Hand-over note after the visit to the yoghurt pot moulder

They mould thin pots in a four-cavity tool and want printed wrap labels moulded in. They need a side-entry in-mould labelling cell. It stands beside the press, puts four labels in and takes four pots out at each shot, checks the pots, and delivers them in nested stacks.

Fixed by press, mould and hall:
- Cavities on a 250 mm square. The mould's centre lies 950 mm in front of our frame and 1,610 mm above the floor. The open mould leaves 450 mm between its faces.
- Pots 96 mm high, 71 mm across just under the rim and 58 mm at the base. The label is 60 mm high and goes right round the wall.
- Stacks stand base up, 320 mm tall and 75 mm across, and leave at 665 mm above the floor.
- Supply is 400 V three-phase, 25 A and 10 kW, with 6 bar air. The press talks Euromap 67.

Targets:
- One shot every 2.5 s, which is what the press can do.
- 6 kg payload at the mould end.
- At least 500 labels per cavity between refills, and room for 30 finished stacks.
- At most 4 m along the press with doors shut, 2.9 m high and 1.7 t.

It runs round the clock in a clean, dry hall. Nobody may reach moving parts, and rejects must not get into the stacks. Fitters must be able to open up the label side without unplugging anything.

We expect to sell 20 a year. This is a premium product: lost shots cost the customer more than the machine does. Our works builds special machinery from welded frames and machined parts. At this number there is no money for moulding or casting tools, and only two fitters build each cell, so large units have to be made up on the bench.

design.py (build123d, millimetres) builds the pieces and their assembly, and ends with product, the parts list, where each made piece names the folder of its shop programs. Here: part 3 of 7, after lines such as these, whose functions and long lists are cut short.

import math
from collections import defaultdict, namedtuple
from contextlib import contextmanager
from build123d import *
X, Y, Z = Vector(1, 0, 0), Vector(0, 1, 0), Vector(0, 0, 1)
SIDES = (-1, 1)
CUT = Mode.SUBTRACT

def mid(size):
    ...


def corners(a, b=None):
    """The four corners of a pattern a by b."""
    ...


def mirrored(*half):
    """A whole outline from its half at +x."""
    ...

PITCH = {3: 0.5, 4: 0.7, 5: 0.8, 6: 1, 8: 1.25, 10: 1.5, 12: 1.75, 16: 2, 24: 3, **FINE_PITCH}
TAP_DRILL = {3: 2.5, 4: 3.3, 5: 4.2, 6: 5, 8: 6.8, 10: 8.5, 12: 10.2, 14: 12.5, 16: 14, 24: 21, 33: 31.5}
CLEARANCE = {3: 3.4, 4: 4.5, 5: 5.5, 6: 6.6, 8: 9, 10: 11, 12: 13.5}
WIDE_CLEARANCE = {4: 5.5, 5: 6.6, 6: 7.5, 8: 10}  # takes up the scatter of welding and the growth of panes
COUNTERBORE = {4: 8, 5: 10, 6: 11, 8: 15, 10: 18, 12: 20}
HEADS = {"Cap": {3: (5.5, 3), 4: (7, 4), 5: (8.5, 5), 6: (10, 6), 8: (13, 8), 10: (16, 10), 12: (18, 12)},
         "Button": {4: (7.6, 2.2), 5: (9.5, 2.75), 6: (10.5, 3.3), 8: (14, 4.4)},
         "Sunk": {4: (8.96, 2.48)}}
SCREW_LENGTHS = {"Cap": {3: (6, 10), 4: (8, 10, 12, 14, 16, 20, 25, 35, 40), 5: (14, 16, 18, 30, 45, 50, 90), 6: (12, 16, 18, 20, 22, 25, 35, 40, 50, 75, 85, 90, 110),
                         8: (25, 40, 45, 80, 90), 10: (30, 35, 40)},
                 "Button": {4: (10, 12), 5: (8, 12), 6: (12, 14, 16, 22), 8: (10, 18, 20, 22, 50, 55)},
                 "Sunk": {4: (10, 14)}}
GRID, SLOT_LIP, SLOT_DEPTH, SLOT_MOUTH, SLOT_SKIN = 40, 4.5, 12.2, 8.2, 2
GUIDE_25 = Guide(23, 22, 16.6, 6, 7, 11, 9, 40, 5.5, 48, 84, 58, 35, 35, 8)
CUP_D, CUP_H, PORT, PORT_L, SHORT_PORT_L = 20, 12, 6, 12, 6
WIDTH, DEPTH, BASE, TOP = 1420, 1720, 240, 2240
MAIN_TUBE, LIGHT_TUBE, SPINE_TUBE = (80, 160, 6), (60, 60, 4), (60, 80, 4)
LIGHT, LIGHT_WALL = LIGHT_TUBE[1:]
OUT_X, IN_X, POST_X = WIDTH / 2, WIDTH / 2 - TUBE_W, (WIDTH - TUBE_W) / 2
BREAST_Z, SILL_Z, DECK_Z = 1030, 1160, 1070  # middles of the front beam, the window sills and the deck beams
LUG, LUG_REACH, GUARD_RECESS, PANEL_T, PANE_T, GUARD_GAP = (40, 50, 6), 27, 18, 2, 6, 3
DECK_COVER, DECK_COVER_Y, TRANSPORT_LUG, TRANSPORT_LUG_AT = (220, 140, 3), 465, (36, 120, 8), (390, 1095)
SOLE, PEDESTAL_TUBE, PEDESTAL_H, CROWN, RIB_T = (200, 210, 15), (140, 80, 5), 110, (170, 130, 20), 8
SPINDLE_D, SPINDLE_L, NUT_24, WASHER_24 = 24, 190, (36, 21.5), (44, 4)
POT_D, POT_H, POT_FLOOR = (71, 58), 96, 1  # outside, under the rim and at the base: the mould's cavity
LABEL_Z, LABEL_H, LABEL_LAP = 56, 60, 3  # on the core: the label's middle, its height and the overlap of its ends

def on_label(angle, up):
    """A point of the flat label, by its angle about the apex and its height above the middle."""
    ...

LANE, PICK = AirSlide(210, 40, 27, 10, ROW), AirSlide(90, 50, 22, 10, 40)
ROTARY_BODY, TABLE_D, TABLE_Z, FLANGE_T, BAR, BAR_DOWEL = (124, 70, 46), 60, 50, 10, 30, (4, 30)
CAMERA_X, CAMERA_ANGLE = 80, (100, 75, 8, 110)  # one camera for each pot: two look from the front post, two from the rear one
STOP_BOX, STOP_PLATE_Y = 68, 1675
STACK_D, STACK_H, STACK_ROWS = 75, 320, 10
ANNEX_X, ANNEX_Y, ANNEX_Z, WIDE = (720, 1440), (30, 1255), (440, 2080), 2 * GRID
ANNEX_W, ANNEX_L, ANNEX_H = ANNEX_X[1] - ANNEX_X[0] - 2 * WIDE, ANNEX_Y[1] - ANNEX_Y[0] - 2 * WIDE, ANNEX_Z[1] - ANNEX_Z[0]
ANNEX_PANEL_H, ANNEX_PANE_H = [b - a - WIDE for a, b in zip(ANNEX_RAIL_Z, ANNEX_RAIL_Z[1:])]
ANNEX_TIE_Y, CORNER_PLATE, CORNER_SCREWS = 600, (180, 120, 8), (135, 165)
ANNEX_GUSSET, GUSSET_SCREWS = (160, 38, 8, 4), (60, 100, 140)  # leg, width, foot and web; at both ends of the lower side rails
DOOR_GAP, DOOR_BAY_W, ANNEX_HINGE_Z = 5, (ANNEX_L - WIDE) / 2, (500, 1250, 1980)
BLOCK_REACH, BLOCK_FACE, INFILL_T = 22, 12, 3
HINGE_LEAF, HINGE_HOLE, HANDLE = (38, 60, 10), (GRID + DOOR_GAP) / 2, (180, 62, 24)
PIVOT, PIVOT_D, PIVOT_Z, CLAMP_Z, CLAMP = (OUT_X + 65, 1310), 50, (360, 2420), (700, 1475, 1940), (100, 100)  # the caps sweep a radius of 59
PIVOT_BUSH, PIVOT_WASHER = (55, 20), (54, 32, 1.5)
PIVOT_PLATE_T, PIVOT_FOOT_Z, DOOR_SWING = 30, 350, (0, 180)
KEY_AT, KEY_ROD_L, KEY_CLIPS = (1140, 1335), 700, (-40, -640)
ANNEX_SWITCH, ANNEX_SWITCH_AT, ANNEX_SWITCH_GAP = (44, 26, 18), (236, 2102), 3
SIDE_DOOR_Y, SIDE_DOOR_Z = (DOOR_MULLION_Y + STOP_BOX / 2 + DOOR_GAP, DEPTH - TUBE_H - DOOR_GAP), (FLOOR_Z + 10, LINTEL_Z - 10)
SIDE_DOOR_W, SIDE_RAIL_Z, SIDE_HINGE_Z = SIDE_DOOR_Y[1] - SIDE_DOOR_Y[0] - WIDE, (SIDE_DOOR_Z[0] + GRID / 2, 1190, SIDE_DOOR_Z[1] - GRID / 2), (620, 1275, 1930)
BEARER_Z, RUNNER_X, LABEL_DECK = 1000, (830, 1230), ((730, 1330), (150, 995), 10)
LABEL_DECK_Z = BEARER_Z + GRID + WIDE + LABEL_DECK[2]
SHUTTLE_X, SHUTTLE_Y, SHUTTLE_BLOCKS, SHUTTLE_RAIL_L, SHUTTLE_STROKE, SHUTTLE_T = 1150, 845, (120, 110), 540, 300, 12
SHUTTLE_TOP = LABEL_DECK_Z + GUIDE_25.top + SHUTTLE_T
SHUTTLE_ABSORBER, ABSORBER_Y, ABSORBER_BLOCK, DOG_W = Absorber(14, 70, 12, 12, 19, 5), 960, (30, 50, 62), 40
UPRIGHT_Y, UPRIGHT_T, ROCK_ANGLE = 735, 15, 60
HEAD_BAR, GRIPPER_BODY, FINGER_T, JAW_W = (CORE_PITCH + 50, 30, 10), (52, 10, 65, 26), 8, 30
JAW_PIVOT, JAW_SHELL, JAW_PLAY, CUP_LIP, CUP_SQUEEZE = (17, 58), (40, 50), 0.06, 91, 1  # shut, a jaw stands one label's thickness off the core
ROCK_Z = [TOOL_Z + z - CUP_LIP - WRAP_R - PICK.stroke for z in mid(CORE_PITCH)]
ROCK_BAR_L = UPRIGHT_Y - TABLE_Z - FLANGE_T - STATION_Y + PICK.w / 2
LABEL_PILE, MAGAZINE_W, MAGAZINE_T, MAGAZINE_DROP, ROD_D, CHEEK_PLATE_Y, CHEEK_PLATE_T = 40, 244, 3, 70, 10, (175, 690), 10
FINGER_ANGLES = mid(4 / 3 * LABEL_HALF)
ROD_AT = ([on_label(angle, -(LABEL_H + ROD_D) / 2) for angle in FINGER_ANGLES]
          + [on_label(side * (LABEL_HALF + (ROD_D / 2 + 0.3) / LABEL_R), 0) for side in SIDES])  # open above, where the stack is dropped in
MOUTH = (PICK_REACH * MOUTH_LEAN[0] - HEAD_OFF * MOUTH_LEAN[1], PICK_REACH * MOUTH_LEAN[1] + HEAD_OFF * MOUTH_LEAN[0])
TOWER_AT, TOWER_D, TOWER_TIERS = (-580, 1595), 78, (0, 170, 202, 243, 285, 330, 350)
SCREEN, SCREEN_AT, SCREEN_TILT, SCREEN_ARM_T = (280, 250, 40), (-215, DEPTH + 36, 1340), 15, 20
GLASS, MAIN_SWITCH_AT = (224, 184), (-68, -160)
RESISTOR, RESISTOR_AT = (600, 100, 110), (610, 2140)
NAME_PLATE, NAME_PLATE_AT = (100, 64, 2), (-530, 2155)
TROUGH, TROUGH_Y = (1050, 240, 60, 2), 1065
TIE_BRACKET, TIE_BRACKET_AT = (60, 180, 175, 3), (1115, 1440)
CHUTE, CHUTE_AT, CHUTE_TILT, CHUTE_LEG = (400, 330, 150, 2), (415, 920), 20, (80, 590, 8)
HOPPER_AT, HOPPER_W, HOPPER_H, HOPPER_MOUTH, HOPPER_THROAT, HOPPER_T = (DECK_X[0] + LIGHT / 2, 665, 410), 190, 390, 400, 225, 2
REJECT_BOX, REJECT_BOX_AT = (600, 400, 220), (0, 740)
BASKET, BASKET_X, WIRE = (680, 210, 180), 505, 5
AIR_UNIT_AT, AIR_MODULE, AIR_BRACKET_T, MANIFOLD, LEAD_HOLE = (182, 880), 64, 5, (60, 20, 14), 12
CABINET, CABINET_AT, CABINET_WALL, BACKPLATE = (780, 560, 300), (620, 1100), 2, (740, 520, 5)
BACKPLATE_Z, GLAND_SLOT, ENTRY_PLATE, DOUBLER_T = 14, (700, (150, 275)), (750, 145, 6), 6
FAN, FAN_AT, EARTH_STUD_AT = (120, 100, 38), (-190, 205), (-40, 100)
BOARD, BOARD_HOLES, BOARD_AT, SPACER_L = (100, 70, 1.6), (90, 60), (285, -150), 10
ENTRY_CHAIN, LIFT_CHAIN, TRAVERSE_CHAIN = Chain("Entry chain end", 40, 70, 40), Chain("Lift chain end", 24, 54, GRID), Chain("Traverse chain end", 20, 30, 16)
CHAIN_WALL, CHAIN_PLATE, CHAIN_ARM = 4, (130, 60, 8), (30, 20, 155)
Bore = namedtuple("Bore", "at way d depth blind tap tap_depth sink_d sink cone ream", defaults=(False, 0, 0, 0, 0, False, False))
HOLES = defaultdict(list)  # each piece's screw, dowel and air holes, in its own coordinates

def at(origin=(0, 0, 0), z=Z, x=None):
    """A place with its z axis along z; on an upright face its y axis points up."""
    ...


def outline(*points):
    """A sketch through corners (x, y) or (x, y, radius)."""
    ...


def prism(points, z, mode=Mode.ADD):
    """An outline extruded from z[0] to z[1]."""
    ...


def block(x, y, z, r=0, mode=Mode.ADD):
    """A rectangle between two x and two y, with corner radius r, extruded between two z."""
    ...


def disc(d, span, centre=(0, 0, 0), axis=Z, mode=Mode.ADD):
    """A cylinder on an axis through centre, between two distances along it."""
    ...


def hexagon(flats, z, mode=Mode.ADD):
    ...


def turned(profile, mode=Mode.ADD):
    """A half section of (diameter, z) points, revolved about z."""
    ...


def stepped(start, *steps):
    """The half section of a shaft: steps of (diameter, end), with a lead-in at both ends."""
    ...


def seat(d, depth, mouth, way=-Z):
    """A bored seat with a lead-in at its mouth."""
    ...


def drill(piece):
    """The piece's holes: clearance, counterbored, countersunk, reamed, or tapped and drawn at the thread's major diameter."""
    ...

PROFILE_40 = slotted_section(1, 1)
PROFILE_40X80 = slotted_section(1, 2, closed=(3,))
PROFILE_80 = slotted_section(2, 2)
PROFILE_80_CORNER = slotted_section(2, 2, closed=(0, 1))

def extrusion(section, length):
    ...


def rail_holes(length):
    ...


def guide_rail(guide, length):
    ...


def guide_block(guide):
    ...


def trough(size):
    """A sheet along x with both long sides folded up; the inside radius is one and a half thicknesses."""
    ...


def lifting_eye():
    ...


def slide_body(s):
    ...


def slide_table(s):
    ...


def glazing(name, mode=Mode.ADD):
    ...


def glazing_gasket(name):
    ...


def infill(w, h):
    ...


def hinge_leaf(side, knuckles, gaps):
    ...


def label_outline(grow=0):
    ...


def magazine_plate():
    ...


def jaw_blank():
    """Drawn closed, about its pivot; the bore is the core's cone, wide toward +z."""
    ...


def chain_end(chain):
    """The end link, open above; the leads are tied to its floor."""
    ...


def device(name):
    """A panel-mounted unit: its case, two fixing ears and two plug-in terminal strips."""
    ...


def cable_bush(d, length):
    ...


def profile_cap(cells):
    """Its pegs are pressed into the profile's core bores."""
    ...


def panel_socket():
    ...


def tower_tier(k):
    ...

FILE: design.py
def make_tunnel_side_gasket():
    with BuildPart() as gasket:
        glazing_gasket("Tunnel side")
    return gasket.part


def make_tunnel_roof_pane():
    with BuildPart() as pane:
        glazing("Tunnel roof")
    return pane.part


def make_tunnel_roof_gasket():
    with BuildPart() as gasket:
        glazing_gasket("Tunnel roof")
    return gasket.part


def make_pot_stack():
    with BuildPart() as stack:
        turned([(0, POT_H), (POT_D[1], POT_H), (POT_D[0] - 1, 0), (STACK_D, 0), (STACK_D, STACK_H - POT_H), (POT_D[0], STACK_H - POT_H), (POT_D[1], STACK_H), (0, STACK_H)])
    return stack.part


def make_annex_latch_post():
    with BuildPart() as post:
        extrusion(PROFILE_80_CORNER, ANNEX_H)
        drill("Annex latch post")
    return post.part


def make_annex_hinge_post():
    with BuildPart() as post:
        extrusion(PROFILE_80_CORNER, ANNEX_H)
        drill("Annex hinge post")
    return post.part


def make_annex_lock_post():
    with BuildPart() as post:
        extrusion(PROFILE_80_CORNER, ANNEX_H)
        drill("Annex lock post")
    return post.part


def make_annex_column_post():
    with BuildPart() as post:
        extrusion(PROFILE_80_CORNER, ANNEX_H)
        drill("Annex column post")
    return post.part


def make_annex_rail():
    with BuildPart() as rail:
        extrusion(PROFILE_40X80, ANNEX_W)
        drill("Annex rail")
    return rail.part


def make_annex_side_rail():
    with BuildPart() as rail:
        extrusion(PROFILE_80, ANNEX_L)
    return rail.part


def make_annex_tie():
    with BuildPart() as tie:
        extrusion(PROFILE_80, ANNEX_W + 2 * WIDE)
        drill("Annex tie")
    return tie.part


def make_deck_runner():
    with BuildPart() as runner:
        extrusion(PROFILE_40X80, ANNEX_L + WIDE)
        drill("Deck runner")
    return runner.part


def make_corner_plate():
    with BuildPart() as plate:
        long, short, t = CORNER_PLATE
        prism([(6, 6, 4), (long, 6, 4), (long, short, 4), (short, long, 4), (6, long, 4)], (0, t))
        drill("Corner plate")
    return plate.part


def make_annex_gusset():
    """Keeps the side walls square, so that the annex hangs from its column alone"""
    with BuildPart() as gusset:
        leg, w, foot, web = ANNEX_GUSSET
        prism([(0, 0), (leg, 0), (leg, foot), (foot, leg), (0, leg)], mid(w))
        block((foot, leg), (foot, leg), mid(w - 2 * web), mode=CUT)
        drill("Annex gusset")
    return gusset.part


def make_annex_eye():
    with BuildPart() as eye:
        lifting_eye()
    return eye.part


def make_annex_front_panel():
    with BuildPart() as panel:
        infill(ANNEX_W, ANNEX_PANEL_H)
        drill("Annex front panel")
    return panel.part


def make_annex_rear_panel():
    with BuildPart() as panel:
        infill(ANNEX_W, ANNEX_PANEL_H)
        drill("Annex rear panel")
    return panel.part


def make_annex_floor():
    """Shuts the annex from below, and catches lost labels behind the interlocked door"""
    with BuildPart() as floor:
        w, l = ANNEX_W / 2 - GUARD_GAP, ANNEX_L / 2 - GUARD_GAP
        upper = [(w + 36, l, 3), (w, l, 3), (w, l + 36, 3)]
        prism(mirrored(*[(x, -y, r) for x, y, r in reversed(upper)], *upper), (0, INFILL_T))
        drill("Annex floor")
    return floor.part


def make_key_rod():
    with BuildPart() as rod:
        disc(12, (0, KEY_ROD_L), (0, 0, 30), -Y)
        for y in KEY_CLIPS:
            block(mid(50), (y - 10, y + 10), (0, 5), 3)
            block(mid(20), (y - 10, y + 10), (5, 40))
        drill("Key rod")
    return rod.part


def make_key_grip():
    with BuildPart() as grip:
        block(mid(110), (0, 28), (14, 46), 8)
    return grip.part


def make_annex_pane():
    with BuildPart() as pane:
        glazing("Annex")
    return pane.part


def make_annex_gasket():
    with BuildPart() as gasket:
        glazing_gasket("Annex")
    return gasket.part


def make_annex_roof_pane():
    with BuildPart() as pane:
        glazing("Annex roof")
    return pane.part


def make_annex_roof_gasket():
    with BuildPart() as gasket:
        glazing_gasket("Annex roof")
    return gasket.part


def make_panel_block():
    """Its foot is at x = 0."""
    with BuildPart() as piece:
        prism([(0, -24), (8, -24), (8, -8, 2), (BLOCK_REACH + 8, -8, 4), (BLOCK_REACH + 8, 8, 4), (0, 8)], mid(2 * BLOCK_FACE))
        drill("Panel block")
    return piece.part


def make_door_hinge_stile():
    with BuildPart() as stile:
        extrusion(PROFILE_40X80, ANNEX_H)
        drill("Door hinge stile")
    return stile.part


def make_door_handle_stile():
    with BuildPart() as stile:
        extrusion(PROFILE_40X80, ANNEX_H)
        drill("Door handle stile")
    return stile.part


def make_door_rail():
    with BuildPart() as rail:
        extrusion(PROFILE_40X80, ANNEX_L)
        drill("Door rail")
    return rail.part


def make_door_lock_rail():
    with BuildPart() as rail:
        extrusion(PROFILE_40X80, ANNEX_L)
        drill("Door lock rail")
    return rail.part


def make_lower_muntin():
    with BuildPart() as muntin:
        extrusion(PROFILE_40X80, ANNEX_PANEL_H)
        drill("Lower muntin")
    return muntin.part


def make_upper_muntin():
    with BuildPart() as muntin:
        extrusion(PROFILE_40X80, ANNEX_PANE_H)
        drill("Upper muntin")
    return muntin.part


def make_door_panel():
    with BuildPart() as panel:
        infill(DOOR_BAY_W, ANNEX_PANEL_H)
        drill("Door panel")
    return panel.part


def make_door_pane():
    with BuildPart() as pane:
        glazing("Door")
    return pane.part


def make_door_gasket():
    with BuildPart() as gasket:
        glazing_gasket("Door")
    return gasket.part


def make_side_door_stile():
    with BuildPart() as stile:
        extrusion(PROFILE_40, SIDE_DOOR_Z[1] - SIDE_DOOR_Z[0])
        drill("Side door stile")
    return stile.part


def make_side_door_rail():
    with BuildPart() as rail:
        extrusion(PROFILE_40, SIDE_DOOR_W)
        drill("Side door rail")
    return rail.part


def make_side_door_panel():
    with BuildPart() as panel:
        infill(SIDE_DOOR_W, SIDE_RAIL_Z[1] - SIDE_RAIL_Z[0] - GRID)
        drill("Side door panel")
    return panel.part


def make_side_door_pane():
    with BuildPart() as pane:
        glazing("Side door")
    return pane.part


def make_side_door_gasket():
    with BuildPart() as gasket:
        glazing_gasket("Side door")
    return gasket.part


def make_hinge_frame_leaf():
    with BuildPart() as leaf:
        hinge_leaf(-1, ((-30, -12.1), (12.1, 30)), (mid(24.2),))
        disc(6, mid(26), (0, 0, HINGE_LEAF[2]), Y)
        drill("Hinge frame leaf")
    return leaf.part


def make_hinge_door_leaf():
    with BuildPart() as leaf:
        hinge_leaf(1, (mid(24),), ((-31, -12), (12, 31)))
        disc(6.1, mid(26), (0, 0, HINGE_LEAF[2]), Y, CUT)
        drill("Hinge door leaf")
    return leaf.part


def make_bow_handle():
    with BuildPart() as handle:
        length, high, w = HANDLE
        side_view = outline(*mirrored((length / 2 - 20, high - 15, 14), (length / 2 - 20, 0), (length / 2, 0), (length / 2, high, 30)))
        extrude(Plane.YZ * side_view, amount=w / 2, both=True)
        drill("Bow handle")
    return handle.part


def make_stile_cap():
    with BuildPart() as cap:
        profile_cap(1)
    return cap.part


def make_wide_stile_cap():
    with BuildPart() as cap:
        profile_cap(2)
    return cap.part


def make_door_lock():
    with BuildPart() as lock:
        block((-45, HINGE_HOLE), mid(100), (0, 20), 3)
        drill("Door lock")
    return lock.part


def make_lock_target():
    with BuildPart() as target:
        block(mid(34), mid(100), (0, 20), 3)
        drill("Lock target")
    return target.part


def make_annex_switch():
    with BuildPart() as switch:
        block(mid(ANNEX_SWITCH[0]), mid(ANNEX_SWITCH[1]), (0, ANNEX_SWITCH[2]), 3)
        drill("Annex switch")
    return switch.part


def make_switch_key():
    with BuildPart() as key:
        block(mid(ANNEX_SWITCH[2]), mid(ANNEX_SWITCH[0]), (0, ANNEX_SWITCH[1] + 4), 3)
        drill("Switch key")
    return key.part


def make_pivot_column():
    with BuildPart() as column:
        disc(PIVOT_D, (0, PIVOT_Z[1] - PIVOT_Z[0]))
    return column.part


def make_pivot_bush():
    with BuildPart() as bush:
        disc(PIVOT_BUSH[0], (0, PIVOT_BUSH[1]))
        disc(PIVOT_D + 0.1, (0, PIVOT_BUSH[1]), mode=CUT)
    return bush.part


def make_pivot_washer():
    with BuildPart() as washer:
        outside, bore, t = PIVOT_WASHER
        disc(outside, (0, t))
        disc(bore, (0, t), mode=CUT)
    return washer.part


def make_pivot_foot():
    with BuildPart() as foot:
        prism([(OUT_X - PIVOT[0], -60), (45, -60, 25), (45, 60, 25), (OUT_X - PIVOT[0], 60)], (0, PIVOT_PLATE_T))
        seat(PIVOT_BUSH[0], PIVOT_BUSH[1] + PIVOT_WASHER[2], (0, 0, PIVOT_PLATE_T))
    return foot.part


def make_pivot_plate():
    with BuildPart() as plate:
        inner = IN_X - PIVOT[0]
        prism([(inner, -135, 5), (-20, -135, 10), (48, -50, 10), (48, 45, 10), (-20, 90, 10), (inner, 90, 5)], (0, PIVOT_PLATE_T))
        seat(PIVOT_BUSH[0], PIVOT_PLATE_T, (0, 0, PIVOT_PLATE_T))
        drill("Pivot plate")
    return plate.part


def make_clamp_saddle():
    with BuildPart() as saddle:
        block(mid(CLAMP[0]), (ANNEX_Y[1] - PIVOT[1], -1), (0, CLAMP[1] - 20), 3)
        disc(PIVOT_D, (0, CLAMP[1]), mode=CUT)
        drill("Clamp saddle")
    return saddle.part


def make_clamp_cap():
    with BuildPart() as cap:
        prism(mirrored((CLAMP[0] / 2, 1, 3), (CLAMP[0] / 2, 31), (CLAMP[0] / 2 - 5, 38)), (0, CLAMP[1] - 20))
        disc(PIVOT_D, (0, CLAMP[1]), mode=CUT)
        drill("Clamp cap")
    return cap.part


def make_label_deck():
    with BuildPart() as deck:
        block(*LABEL_DECK[:2], (0, LABEL_DECK[2]), 10)
        block((880, 1040), (230, 640), (0, LABEL_DECK[2]), 25, CUT)  # lost labels fall through to the annex floor
        drill("Label deck")
    return deck.part


def make_shuttle_rail():
    with BuildPart() as rail:
        guide_rail(GUIDE_25, SHUTTLE_RAIL_L)
    return rail.part


def make_shuttle_block():
    with BuildPart() as piece:
        guide_block(GUIDE_25)
        drill("Shuttle block")
    return piece.part


def make_shuttle_cylinder():
    with BuildPart() as cylinder:
        block(mid(SHUTTLE_RAIL_L - 50), mid(34), (0, 31), 2)
        block(mid(SHUTTLE_RAIL_L), mid(34), (0, 8), 2)
        disc(20.1, mid(SHUTTLE_STROKE + 90), (0, 0, 15), X, CUT)
        block(mid(SHUTTLE_STROKE + 90), mid(6.2), (15, 31), mode=CUT)
        drill("Shuttle cylinder")
    return cylinder.part


def make_shuttle_piston():
    with BuildPart() as piston:
        disc(20, mid(90), (0, 0, 15), X)
        block(mid(60), mid(6), (15, 32))
        block(mid(90), mid(34), (31.2, GUIDE_25.top), 2)
        drill("Shuttle piston")
    return piston.part


def make_shuttle_base():
    with BuildPart() as base:
        dog = [(DOG_W / 2, 85, 9), (DOG_W / 2, ABSORBER_Y - SHUTTLE_Y + 12, 3)]
        prism(mirrored((110, UPRIGHT_Y - SHUTTLE_Y - 8, 6), (110, 85, 6), *dog), (0, SHUTTLE_T))
        drill("Shuttle base")
    return base.part


def make_absorber_block():
    with BuildPart() as piece:
        block(mid(ABSORBER_BLOCK[0]), mid(ABSORBER_BLOCK[1]), (0, ABSORBER_BLOCK[2]))
        drill("Absorber block")
    return piece.part


def make_shuttle_absorber():
    with BuildPart() as absorber:
        s = SHUTTLE_ABSORBER
        turned(stepped(s.nose - s.length, (s.d, s.nose)))
    return absorber.part


def make_absorber_nut():
    with BuildPart() as nut:
        s = SHUTTLE_ABSORBER
        hexagon(s.nut, (0, s.nut_t))
        disc(s.d, (0, s.nut_t), mode=CUT)
    return nut.part


def make_shuttle_upright():
    with BuildPart() as upright:
        low, high = [z - SHUTTLE_TOP for z in ROCK_Z]
        prism([(72, 0), (245, 0), (245, 30, 20), (55, high + 66, 15), (-38, high + 66, 10), (-38, low - 70, 20)], (0, UPRIGHT_T))
        prism([(75, 60, 15), (190, 60, 15), (75, 280, 15)], (0, UPRIGHT_T), CUT)
        drill("Shuttle upright")
    return upright.part


def make_rock_bar():
    with BuildPart() as bar:
        block(mid(BAR), mid(BAR), (0, ROCK_BAR_L))
        drill("Rock bar")
    return bar.part


def make_pick_slide_body():
    with BuildPart() as body:
        slide_body(PICK)
        drill("Pick slide body")
    return body.part


def make_pick_slide_table():
    with BuildPart() as table:
        slide_table(PICK)
        drill("Pick slide table")
    return table.part


def make_head_bar():
    with BuildPart() as bar:
        block(mid(HEAD_BAR[0]), (GRIPPER_BODY[1], GRIPPER_BODY[1] + HEAD_BAR[1]), (0, HEAD_BAR[2]), 4)
        drill("Head bar")
    return bar.part


def make_wrap_gripper():
    with BuildPart() as gripper:
        w, low, high, t = GRIPPER_BODY
        block(mid(w), (low, high), (0, t), 2)
        for x in mid(2 * JAW_PIVOT[0]):
            disc(8.1, (6, t), (x, JAW_PIVOT[1], 0), mode=CUT)
        drill("Wrap gripper")
    return gripper.part


def make_gripper_finger():
    with BuildPart() as finger:
        block(mid(12), (-6, 22), (0.1, FINGER_T), 4)
        disc(8, (6.1 - GRIPPER_BODY[3], 0.1))
        drill("Gripper finger")
    return finger.part


def make_wrap_jaw():
    with BuildPart() as jaw:
        add(jaw_blank())
        drill("Wrap jaw")
    return jaw.part


def make_left_wrap_jaw():
    """It is fitted turned over."""
    with BuildPart() as jaw:
        mirror(jaw_blank(), Plane.XY)
        drill("Left wrap jaw")
    return jaw.part


def make_cup_bracket():
    with BuildPart() as bracket:
        block(mid(14), (0, GRIPPER_BODY[3] + FINGER_T + JAW_W / 2 + 8), (0, CUP_LIP - CUP_H - GRIPPER_BODY[2]), 3)
        drill("Cup bracket")
    return bracket.part


def make_magazine_cheek():
    with BuildPart() as cheek:
        top = ROCK_Z[1] + MOUTH[1] - LABEL_DECK_Z
        prism([(100, 0), (230, 0), (230, top - 110, 20), (190, top + 5, 15), (115, top + 5, 15), (82, top - 60, 15), (82, 250, 15), (100, 200, 15)], (0, CHEEK_PLATE_T))
        for z in (top - 150, top - 195):
            disc(22, (0, CHEEK_PLATE_T), (175, z, 0), mode=CUT)
        drill("Magazine cheek")
    return cheek.part


def make_magazine_beam():
    with BuildPart() as beam:
        extrusion(PROFILE_40X80, CHEEK_PLATE_Y[1] - CHEEK_PLATE_Y[0])
        drill("Magazine beam")
    return beam.part


def make_magazine_mouth():
    """Six fingers hold the stack back while the cup peels one label off."""
    with BuildPart() as mouth:
        magazine_plate()
        extrude(label_outline(0.5), amount=MAGAZINE_T, dir=Z, mode=CUT)
        for x, y in ROD_AT + [on_label(angle, (LABEL_H + ROD_D) / 2) for angle in FINGER_ANGLES]:
            disc(ROD_D + 5, (0, MAGAZINE_T), (x, y, 0))
        drill("Magazine mouth")
    return mouth.part


def make_magazine_back():
    with BuildPart() as back:
        magazine_plate()
        disc(10, (0, MAGAZINE_T), mode=CUT)
        drill("Magazine back")
    return back.part


def make_magazine_rod():
    with BuildPart() as rod:
        disc(ROD_D, (0, WIDE))
        drill("Magazine rod")
    return rod.part


def make_label_pusher():
    with BuildPart() as pusher:
        extrude(label_outline(-1), amount=8, dir=Z)
        fillet(pusher.edges().filter_by(Axis.Z), 5)
        drill("Label pusher")
    return pusher.part


def make_pusher_cylinder():
    with BuildPart() as cylinder:
        block(mid(50), mid(24), (0, 6), 4)
        disc(20, (6, 100))
        disc(6.1, (0, 95), mode=CUT)
        drill("Pusher cylinder")
    return cylinder.part


def make_pusher_rod():
    with BuildPart() as rod:
        disc(6, (-8, 90))
    return rod.part


def make_label_stack():
    with BuildPart() as stack:
        extrude(label_outline(), amount=LABEL_PILE, dir=Z)
    return stack.part


def make_stop_box():
    with BuildPart() as box:
        block(mid(STOP_BOX), mid(STOP_BOX), (0, 27), 5)
        drill("Stop box")
    return box.part


def make_stop_box_lid():
    with BuildPart() as lid:
        block(mid(STOP_BOX), mid(STOP_BOX), (27, 53), 5)
        disc(30, (53, 66))
        drill("Stop box lid")
    return lid.part


def make_stop_button():
    with BuildPart() as button:
        turned([(0, 66), (18, 66), (18, 72), (40, 72), (40, 84), (32, 91), (0, 92)])
    return button.part


def make_button_box():
    with BuildPart() as box:
        block(mid(40), mid(170), (0, 36), 4)
        for k in range(4):
            disc(20, (36, 40), (0, (k - 1.5) * 32, 0))
        drill("Button box")
    return box.part


def make_tower_bracket():
    with BuildPart() as bracket:
        block(mid(TOWER_D + 4), (-TOWER_D / 2, DEPTH - 20 - TOWER_AT[1]), (0, 5), 12)
        disc(20, (0, 5), mode=CUT)
        drill("Tower bracket")
    return bracket.part


def make_tower_base():
    with BuildPart() as base:
        tower_tier(0)
        drill("Tower base")
    return base.part


def make_clear_lamp():
    with BuildPart() as lamp:
        tower_tier(1)
    return lamp.part


def make_blue_lamp():
    with BuildPart() as lamp:
        tower_tier(2)
    return lamp.part


def make_red_lamp():
    with BuildPart() as lamp:
        tower_tier(3)
    return lamp.part


def make_green_lamp():
    with BuildPart() as lamp:
        tower_tier(4)
    return lamp.part


def make_tower_cap():
    with BuildPart() as cap:
        tower_tier(5)
    return cap.part


def make_touch_panel():
    with BuildPart() as panel:
        w, h, t = SCREEN
        for inset, span in ((0, (0, t - 9)), (2, (t - 9, t - 8)), (0, (t - 8, t))):  # case, seam and bezel
            block(mid(w - inset), mid(h - inset), span, 5)
        block(mid(GLASS[0] + 3), mid(GLASS[1] + 3), (t - 2, t), mode=CUT)
        drill("Touch panel")
    return panel.part


def make_touch_glass():
    with BuildPart() as glass:
        block(mid(GLASS[0]), mid(GLASS[1]), (SCREEN[2] - 2, SCREEN[2]))
    return glass.part


def make_screen_arm():
    """From the sill's face, at x = 0, up behind the tilted panel."""
    with BuildPart() as arm:
        lean = math.radians(SCREEN_TILT)
        back = lambda up, behind: (SCREEN_AT[1] - DEPTH - up * math.sin(lean) - behind * math.cos(lean), SCREEN_AT[2] - SILL_Z + up * math.cos(lean) - behind * math.sin(lean))
        prism([(0, -24), (16, -24), (16, 28, 10), (*back(-125, 0), 5), back(60, 0), back(60, 16), (*back(-70, 16), 20), (0, 60, 20)], (0, SCREEN_ARM_T))
        drill("Screen arm")
    return arm.part


def make_name_plate():
    with BuildPart() as plate:
        block(mid(NAME_PLATE[0]), mid(NAME_PLATE[1]), (0, NAME_PLATE[2]), 3)
        drill("Name plate")
    return plate.part


def make_cable_trough():
    with BuildPart() as piece:
        trough(TROUGH)
        drill("Cable trough")
    return piece.part


def make_deck_cover():
    with BuildPart() as cover:
        block(mid(DECK_COVER[0]), mid(DECK_COVER[1]), (0, DECK_COVER[2]), 4)
        drill("Deck cover")
    return cover.part


def make_tie_bracket():
    """Its slots take cable ties."""
    with BuildPart() as bracket:
        w, reach, leg, t = TIE_BRACKET
        extrude(Plane.YZ * outline((0, leg), (0, 0, 2.5 * t), (-reach, 0), (-reach, t), (-t, t, 1.5 * t), (-t, leg)), amount=w / 2, both=True)
        for x, y in corners(20, 45):
            block((x - 2.5, x + 2.5), (y + 32 - reach, y + 48 - reach), (0, t), 2, CUT)
        drill("Tie bracket")
    return bracket.part


def make_entry_chain_end():
    with BuildPart() as link:
        chain_end(ENTRY_CHAIN)
        drill("Entry chain end")
    return link.part


def make_lift_chain_end():
    with BuildPart() as link:
        chain_end(LIFT_CHAIN)
        drill("Lift chain end")
    return link.part


def make_traverse_chain_end():
    with BuildPart() as link:
        chain_end(TRAVERSE_CHAIN)
        drill("Traverse chain end")
    return link.part


def make_chain_plate():
    with BuildPart() as plate:
        length, w, t = CHAIN_PLATE
        block((-20, length - 20), mid(w), (0, t), 4)
        drill("Chain plate")
    return plate.part


def make_chain_arm():
    with BuildPart() as arm:
        block(mid(CHAIN_ARM[0]), mid(CHAIN_ARM[1]), (0, CHAIN_ARM[2]))
        drill("Chain arm")
    return arm.part


def make_reject_chute():
    with BuildPart() as chute:
        trough(CHUTE)
        drill("Reject chute")
    return chute.part


def make_chute_leg():
    with BuildPart() as leg:
        w, h, t = CHUTE_LEG
        rise = w / 2 * math.tan(math.radians(CHUTE_TILT))
        prism([(-w / 2, -h, 5), (w / 2, -h, 5), (w / 2, rise), (-w / 2, -rise)], (0, t))
        drill("Chute leg")
    return leg.part


def make_hopper_wall():
    with BuildPart() as wall:
        prism([(0, 0), (0, HOPPER_H), (-HOPPER_MOUTH, HOPPER_H), (-HOPPER_THROAT, 0)], (0, HOPPER_T))
    return wall.part


def make_hopper_slope():
    with BuildPart() as slope:
        block((0, math.hypot(HOPPER_H, HOPPER_MOUTH - HOPPER_THROAT)), mid(HOPPER_W), (0, HOPPER_T))
    return slope.part

def make_hopper_back():
    with BuildPart() as back:
        prism(mirrored((HOPPER_W / 2, 0), (HOPPER_W / 2, DECK_Z + 22 - HOPPER_AT[2], 6)), (0, HOPPER_T))
        drill("Hopper back")
    return back.part


def make_reject_box():
    with BuildPart() as box:
        length, w, h = REJECT_BOX
        block(mid(length), mid(w), (0, h), 15)
        block(mid(length - 6), mid(w - 6), (3, h), 12, CUT)
        block(mid(length), mid(110), (h - 60, h - 28), mode=CUT)  # hand holes
    return box.part


def make_cable_basket():
    with BuildPart() as basket:
        length, w, h = BASKET
        hoop = outline(*mirrored((w / 2, 0, 15), (w / 2, h), (w / 2 - WIRE, h), (w / 2 - WIRE, WIRE, 15 - WIRE)))
        for y in range(10, length, 95):
            extrude(Plane.XZ.offset(-y) * hoop, amount=WIRE / 2, both=True)
        for x, z in [(x, WIRE + 1.5) for x in (-75, -25, 25, 75)] + [(side * (w / 2 - WIRE - 1.5), z) for side in SIDES for z in (60, 118, h - 4)]:
            disc(WIRE, (0, length), (x, 0, z), Y)
        block(mid(130), (10, 50), (0, 3))
        drill("Cable basket")
    return basket.part


def make_air_bracket():
    with BuildPart() as bracket:
        top = DECK_Z + 25 - AIR_UNIT_AT[1]
        prism([(-115, -60, 8), (20, -232, 8), (135, -232, 8), (135, 60, 8), (18, top - 70, 8), (18, top, 8), (-115, top, 8)], (0, AIR_BRACKET_T))
        drill("Air bracket")
    return bracket.part


def make_air_unit():
    with BuildPart() as unit:
        block(mid(3 * AIR_MODULE + 34), mid(50), (0, 5), 3)
        for k, (bowl_d, bowl_l) in enumerate(((34, 60), (50, 170), (30, 150)), -1):
            block([k * AIR_MODULE + x for x in mid(AIR_MODULE - 2)], mid(86), (5, 5 + AIR_MODULE), 6)
            disc(bowl_d, (0, bowl_l), (k * AIR_MODULE, 0, 5 + AIR_MODULE / 2), -Y)
        drill("Air unit")
    return unit.part


def make_air_unit_knob():
    with BuildPart() as knob:
        turned([(0, 0), (52, 0), (46, 60), (0, 60)])
    return knob.part


def make_valve_terminal():
    with BuildPart() as terminal:
        block(mid(220), mid(60), (0, 25), 3)
        for k in range(16):
            block((k * 11 - 87.5, k * 11 - 77.5), mid(56), (25, 60))
        drill("Valve terminal")
    return terminal.part


def make_air_manifold():
    with BuildPart() as manifold:
        block(mid(MANIFOLD[0]), mid(MANIFOLD[1]), (0, MANIFOLD[2]), 3)
        drill("Air manifold")
    return manifold.part


def make_vacuum_pump():
    with BuildPart() as pump:
        block(mid(220), mid(60), (0, 12), 5)
        block(mid(110), mid(60), (12, 40))
        disc(150, (-170, 20), (0, 0, 100), Y)
        disc(170, (20, 150), (0, 0, 100), Y)
        drill("Vacuum pump")
    return pump.part


def make_vacuum_reservoir():
    with BuildPart() as reservoir:
        block(mid(40), mid(340), (0, 4), 4)
        block(mid(30), mid(200), (4, 30))
        disc(160, mid(280), (0, 0, 100), Y)
        drill("Vacuum reservoir")
    return reservoir.part


def make_arm_clear_switch():
    """Senses the steel flag on the carriage while the arm is inside the frame."""
    with BuildPart() as switch:
        block(mid(40), (-50, 10), (0, 5), 3)
        block(mid(40), (-50, -10), (5, 66), 3)
        drill("Arm clear switch")
    return switch.part


def make_earth_lug():
    with BuildPart() as lug:
        block((-6, 12), mid(12), (0, 2), 5)
        block((10, 24), mid(7), (0, 7))
        drill("Earth lug")
    return lug.part


def make_charging_generator():
    with BuildPart() as generator:
        block(mid(130), mid(45), (0, 4), 3)
        block(mid(100), mid(45), (4, 40), 3)
        drill("Charging generator")
    return generator.part


def make_camera():
    with BuildPart() as camera:
        block(mid(44), mid(110), (0, 5), 3)
        block(mid(44), mid(44), (5, 50), 3)
        turned([(0, 50), (70, 50), (70, 68), (44, 68), (44, 56), (28, 56), (28, 66), (0, 66)])
        drill("Camera")
    return camera.part


def make_camera_bracket():
    with BuildPart() as bracket:
        long, short, wall, length = CAMERA_ANGLE
        prism([(0, 0), (long, 0), (long, wall), (wall, wall), (wall, short), (0, short)], (0, length))
        drill("Camera bracket")
    return bracket.part


def make_cabinet():
    with BuildPart() as cabinet:
        w, h, d = CABINET
        block(mid(w), mid(h), (0, d))
        block(mid(w - 2 * CABINET_WALL), mid(h - 2 * CABINET_WALL), (CABINET_WALL, d - 6), mode=CUT)
        block(mid(w - 32), mid(h - 32), (d - 6, d), mode=CUT)
        block(mid(GLAND_SLOT[0]), (h / 2 - CABINET_WALL, h / 2), GLAND_SLOT[1], mode=CUT)
        for side in SIDES:  # doublers that take the threads of sockets, fan, earth stud and entry plate
            block(sorted((side * (w / 2 - DOUBLER_T), side * w / 2)), (-260, -20), (40, 275))
            block(sorted((side * GLAND_SLOT[0] / 2, side * ENTRY_PLATE[0] / 2)), (h / 2 - DOUBLER_T, h / 2), GLAND_SLOT[1])
        block((-w / 2, DOUBLER_T - w / 2), *[[middle + a for a in mid(FAN[1] + 1)] for middle in FAN_AT], mode=CUT)
        for x, y in corners(BACKPLATE[0] - 24, BACKPLATE[1] - 24):
            disc(16, (CABINET_WALL, BACKPLATE_Z), (x, y, 0))
        drill("Cabinet")
    return cabinet.part


def make_cable_entry_plate():
    """Pierced where a lead leaves the cabinet's roof."""
    with BuildPart() as plate:
        block(mid(ENTRY_PLATE[1]), mid(ENTRY_PLATE[0]), (0, ENTRY_PLATE[2]), 6)
        for point, d in piercings(place_of("Cable entry plate-1").position):
            disc(d + 0.4, (0, ENTRY_PLATE[2]), point, mode=CUT)
        drill("Cable entry plate")
    return plate.part


def make_cabinet_fan():
    with BuildPart() as fan:
        flange, body, depth = FAN
        block(mid(flange), mid(flange), (0, 6), 4)
        block(mid(body), mid(body), (-depth, 0))
        disc(body - 8, (-depth, 0), mode=CUT)
        for y in range(-40, 41, 10):  # louvres
            block(mid(body - 14), (y - 3, y + 3), (0, 6), mode=CUT)
        drill("Cabinet fan")
    return fan.part


def make_supply_socket():
    with BuildPart() as socket:
        panel_socket()
        drill("Supply socket")
    return socket.part


def make_press_socket():
    with BuildPart() as socket:
        panel_socket()
        drill("Press socket")
    return socket.part


def make_cabinet_lid():
    with BuildPart() as lid:
        block(mid(CABINET[0]), mid(CABINET[1]), (0, CABINET_WALL), 3)
        for y in (-200, -180, -160, 160, 180, 200):
            block(mid(400), (y - 4, y + 4), (0, CABINET_WALL), mode=CUT)
        drill("Cabinet lid")
    return lid.part


def make_backplate():
    """Left bare, so that it earths what is screwed to it."""
    with BuildPart() as backplate:
        block(mid(BACKPLATE[0]), mid(BACKPLATE[1]), (0, BACKPLATE[2]), 4)
        drill("Backplate")
    return backplate.part


def make_servo_drive():
    with BuildPart() as piece:
        device("Servo drive")
        drill("Servo drive")
    return piece.part


def make_twin_servo_drive():
    with BuildPart() as piece:
        device("Twin servo drive")
        drill("Twin servo drive")
    return piece.part


def make_conveyor_inverter():
    with BuildPart() as inverter:
        device("Conveyor inverter")
        drill("Conveyor inverter")
    return inverter.part


def make_controller():
    with BuildPart() as controller:
        device("Controller")
        drill("Controller")
    return controller.part


def make_mains_filter():
    with BuildPart() as filter:
        device("Mains filter")
        drill("Mains filter")
    return filter.part


def make_main_isolator():
    with BuildPart() as isolator:
        block(mid(30), mid(130), (0, 4), 3)
        block(mid(80), mid(100), (0, 75), 5)
        disc(50, (75, 81))
        block(mid(12), mid(46), (81, 95), 4)
        drill("Main isolator")
    return isolator.part


def make_braking_resistor():
    with BuildPart() as resistor:
        length, h, t = RESISTOR
        block(mid(length), mid(h), (0, t))
        block((-length / 2 - 30, length / 2 + 130), mid(h - 30), (0, 2), 3)
        block((length / 2, length / 2 + 100), mid(h - 20), (0, t - 10))  # terminal box
        drill("Braking resistor")
    return resistor.part


def make_long_cable_bush():
    with BuildPart() as bush:
        cable_bush(LEAD_HOLE, LIGHT)
    return bush.part


def make_short_cable_bush():
    with BuildPart() as bush:
        cable_bush(LEAD_HOLE, GRID)
    return bush.part


def make_contactor():
    with BuildPart() as contactor:
        device("Contactor")
        drill("Contactor")
    return contactor.part


def make_pump_breaker():
    with BuildPart() as breaker:
        device("Pump breaker")
        drill("Pump breaker")
    return breaker.part


def make_branch_breaker():
    with BuildPart() as breaker:
        device("Branch breaker")
        drill("Branch breaker")
    return breaker.part


def make_earth_bar():
    with BuildPart() as bar:
        device("Earth bar")
        drill("Earth bar")
    return bar.part


def make_safety_relay():
    with BuildPart() as relay:
        device("Safety relay")
        drill("Safety relay")
    return relay.part


def make_power_supply():
    with BuildPart() as supply:
        device("Power supply")
        drill("Power supply")
    return supply.part


def make_board_spacer():
    with BuildPart() as spacer:
        hexagon(5.5, (0, SPACER_L))
        disc(3, (-5, 0))
        drill("Board spacer")
    return spacer.part


def make_fuse_board():
    """Splits the 24 V supply into three fused branches, each with a lamp."""
    with BuildPart() as board:
        block(mid(BOARD[0]), mid(BOARD[1]), (0, BOARD[2]))
        drill("Fuse board")
    return board.part


# -------- Fitting ---------------------------------------------------------------------------------------------

PLACES = defaultdict(list)  # piece: where its copies stand
BODIES = defaultdict(list)  # body: its copies
IN_SLOTS = defaultdict(list)  # copy of a profile: the nuts and blocks that are slid into it beforehand
JOINS, JOINTS, COUPLES, DRIVES, STOPS, STEPS = [], [], [], [], [], []
FLOWS = {}  # one vacuum passage of each kind
CHAINS = defaultdict(list)  # energy chain: body, mouth and direction of its two ends
benches, frames, carriers = [STEPS], [Location()], ["frame"]


@contextmanager
def pushed(stack, item):
    stack.append(item)
    yield
    stack.pop()


def within(place):
    """Places and directions inside are those of a sub-assembly that stands at place."""
    return pushed(frames, frames[-1] * place)


def on(body):
    """What is fitted inside moves with that body."""
    return pushed(carriers, body)


def aside(name, *path):
    """What is fitted inside is built on the bench, then brought in; the path runs from its place outward."""
    benches[-1].append({"group": name, "steps": [], "path": [heading(move) for move in path]})
    return pushed(benches, benches[-1][-1]["steps"])


def spot(point, frame=None):
    return ((frame or frames[-1]) * Pos(Vector(point))).position


def heading(way, frame=None):
    return spot(way, frame) - spot((0, 0, 0), frame)


def plain(vector):
    return tuple(round(v, 4) + 0.0 for v in vector)


def place_of(copy):
    piece, number = copy.rsplit("-", 1)
    return PLACES[piece][int(number) - 1]


def copy_of(piece, place, body=None):
    PLACES[piece].append(frames[-1] * place)
    copy = f"{piece}-{len(PLACES[piece])}"
    BODIES[body or carriers[-1]].append(copy)
    return copy


def bring(copies, *path):
    benches[-1].append({"put": copies, "path": [heading(move) for move in path]})
    return copies


def put(piece, place, *path, **joins):
    """Fits one copy, which comes in along the path; joins name what it is welded, pressed or clamped to."""
    copy, = bring([copy_of(piece, place)], *path)
    JOINS.extend([copy, other, kind] for kind, others in joins.items() for other in others)
    return copy


def thread_in(piece, place, how="threaded"):
    """A belt is drawn in open and closed in place; a wire ring is opened to pass over its seat; a gasket is wound round its pane."""
    benches[-1].append({"put": [copy_of(piece, place)], "in_place": how})
    return benches[-1][-1]["put"][0]


def hole(copy, point, way, d, depth, **kind):
    """Adds a hole to the copy's piece, unless another copy has asked for it already."""
    own = place_of(copy).inverse() * frames[-1]
    bore = Bore(plain(spot(point, own)), plain(heading(way, own)), d, round(depth, 2), **kind)
    holes, ends = HOLES[copy.rsplit("-", 1)[0]], (bore.at, plain(spot(Vector(point) + way * depth, own)))
    twins = [other for other in holes if (other.d, other.sink) == (d, bore.sink) and other.at in ends[:1 if bore.sink else 2]]
    holes[:] = [other for other in holes if other not in twins] + [max([*twins, bore], key=lambda other: other.depth)]


def tap(copy, point, way, d, reach, wall=0):
    """A thread right through a wall, or a blind one for a screw that goes in by reach."""
    thread = wall or math.ceil(reach + 2 * PITCH[d])
    hole(copy, point, way, TAP_DRILL[d], wall or math.ceil(thread + 3 * PITCH[d]), blind=not wall, tap=d, tap_depth=thread)


def screw(d, points, way, through, into, head="Cap", sink=0, wall=0, deep=0, slot=None, path=(), bite=1.5, wide=False):
    """Screws that enter at points and run along way through (copy, thickness) pairs into another copy.

    They end in a blind thread (deep, if its depth is given), in a tapped wall, or in a nut in an "open" or "closed" slot.
    They go in by bite diameters where there is room. On moving bodies they are set with medium thread locker
    """
    stack = sum(thickness for _, thickness in through)
    grip = stack - sink
    if slot or deep:
        length = max(n for n in SCREW_LENGTHS[head][d] if n <= grip + (SLOT_DEPTH - 0.7 if slot else deep - 0.5))
    else:
        length = min(n for n in SCREW_LENGTHS[head][d] if n >= grip + min(wall or bite * d, bite * d))
    screws = []
    for point in map(Vector, points):
        depth = 0
        for copy, thickness in through:
            recess = dict(sink_d=COUNTERBORE[d], sink=sink) if sink and not depth else {}
            if head == "Sunk":
                recess = dict(sink_d=HEADS[head][d][0], sink=(HEADS[head][d][0] - CLEARANCE[d]) / 2, cone=True)
            if copy:
                hole(copy, point + way * depth, way, (WIDE_CLEARANCE if wide else CLEARANCE)[d], thickness, **recess)
            depth += thickness
        face = point + way * stack
        if slot:
            along = heading(Z, frames[-1].inverse() * place_of(into))
            IN_SLOTS[into].append(copy_of(f"Slot nut M{d}", at(face + way * SLOT_LIP, -way, along)))
            if slot == "closed":
                hole(into, face, way, CLEARANCE[d], SLOT_LIP)
        else:
            tap(into, face, way, d, length - grip, wall or deep)
        screws.append(copy_of(f"{head} screw M{d}x{length}", at(point + way * sink, -way)))
    return bring(screws, -way * (length + sink + 5), *path)


def screw_in(piece, point, way, into, d=PORT, reach=PORT_L, wall=0):
    """A bought part with a threaded spigot of its own."""
    tap(into, point, way, d, reach, wall)
    return put(piece, at(point, -way), -way * (reach + 20))


def fit_absorber(piece, nut, s, point, way, into, wall):
    screw_in(piece, point, way, into, s.d, s.length - s.nose, wall)
    put(nut, at(point, -way), -way * (s.nose + s.stroke + 10))


def fit_dowel(point, way, tight, *seats):
    """A pin from point along way; each seat is a copy with the mouth, direction and depth of its reamed hole, and whether that is blind."""
    for copy, mouth, inward, depth, blind in seats:
        hole(copy, mouth, inward, BAR_DOWEL[0], depth, blind=blind, ream=True)
    put("Bar dowel", at(point, way), -way * (BAR_DOWEL[1] + 5), press=[tight])


def fit_glazing(name, place, *path):
    put(f"{name} pane", place, *path)
    thread_in(f"{name} gasket", place, "wound")


def fit_chain_end(chain, place, into, **fixing):
    """The chain leaves its end link along x."""
    fit_unit(chain.end, place, 4, [(x, 0) for x in mid(chain.screws)], CHAIN_WALL, into, head="Sunk", **fixing)
    with within(place):
        CHAINS[chain].append((carriers[-1], spot((chain.length / 2, 0, CHAIN_WALL + chain.room / 2)), heading(X)))


def fit_rail(piece, guide, length, place, into, wall):
    with within(place):
        rail = put(piece, at(), Z * 60)
        screw(guide.screw, [(x, 0, guide.h - guide.sink) for x in rail_holes(length)], -Z, [(None, guide.h - guide.sink)], into, wall=wall, path=[Z * guide.sink])
    return rail


def screw_to_blocks(plate, thickness, guide, blocks, sink=0):
    for runner in blocks:
        with pushed(frames, place_of(runner)):
            points = [(x, y, guide.top + thickness) for x, y in corners(guide.along, guide.across)]
            screw(guide.screw, points, -Z, [(plate, thickness)], runner, sink=sink, deep=guide.deep)


def fit_bearing(bearing, place, body, *path):
    """Gives the inner ring, which turns with the body, and the outer ring."""
    return bring([copy_of(f"Inner ring {bearing.name}", place, body), copy_of(f"Outer ring {bearing.name}", place)], *path)


def joint(name, kind, point, axis, span=None, **more):
    """A joint on the present body; the body that it moves has its name."""
    JOINTS.append({"name": name, "type": kind, "on": carriers[-1], "moves": name, "at": plain(spot(point)), "axis": plain(heading(axis)),
                   **({"range": list(span)} if span else {}), **more})
    return name


def drive(name, by, rated, peak, speed, **more):
    DRIVES.append({"joint": name, "by": list(by), "rated": round(rated, 1), "peak": round(peak, 1), "speed": round(speed), **more})


def passage(name, start, end):
    FLOWS.setdefault(name, {"of": "air", "bar": 0.6, "in": plain(spot(start)), "out": plain(spot(end)), "bore": 2})  # 0.6 bar below the room


def order_of(steps):
    """The order of assembly; a profile gets its slot nuts on the bench."""
    order = []
    for step in steps:
        way = {"path": [plain(move) for move in step["path"]]} if step.get("path") else {}
        if "in_place" in step:
            order.append(step)
        elif "group" in step:
            order += [{"group": step["group"], "steps": order_of(step["steps"])}, {"put": ["@" + step["group"]], **way}]
        elif step["put"][0] in IN_SLOTS:
            bar = step["put"][0]
            deepest = max((place_of(bar).inverse() * place_of(nut)).position.Z for nut in IN_SLOTS[bar])
            nuts = {"put": IN_SLOTS[bar], "from": plain(heading(-Z, place_of(bar))), "travel": round(deepest + 20)}
            order += [{"group": f"{bar} with nuts", "steps": [{"put": [bar]}, nuts]}, {"put": [f"@{bar} with nuts"], **way}]
        else:
            order.append({"put": step["put"], **way})
    return order


FRAME = {}  # the frame's members that later assemblies are screwed to


def weld_in(piece, start, along, come, *ends, size=LIGHT_TUBE):
    """A tube MAG-welded between others, with a vent hole in its underside."""
    member = put(piece, at(start, along), come * 200, weld=ends)
    with within(at(start, along)):
        hole(member, (0, -size[1] / 2, 100), Y, 6, size[2])
    return member


def fit_pedestal(name):
    crown_z = SOLE[2] + PEDESTAL_H
    with aside(name, Z * 300):
        sole = put("Pedestal sole", at())
        column = put("Pedestal tube", at((0, 0, SOLE[2])), Z * 50, weld=[sole])
        for x, y in corners(90, PEDESTAL_TUBE[1]):
            out = Y * math.copysign(1, y)
            put("Pedestal rib", at((x, y, SOLE[2]), out.cross(Z), out) * Pos(0, 0, -RIB_T / 2), out * 80, weld=[sole, column])
        crown = put("Pedestal crown", at((0, 0, crown_z)), Z * 50, weld=[column])
        tap(crown, (0, 0, crown_z + CROWN[2]), -Z, SPINDLE_D, 0, wall=CROWN[2])
        put("Spindle", at((0, 0, crown_z - 5 + SPINDLE_L)), Z * 50)
        put("Spindle nut", at((0, 0, crown_z + CROWN[2])), Z * 200)
        put("Spindle nut", at((0, 0, BASE - WASHER_24[1] - NUT_24[1])), Z * 120)
        put("Spindle washer", at((0, 0, BASE - WASHER_24[1])), Z * 120)
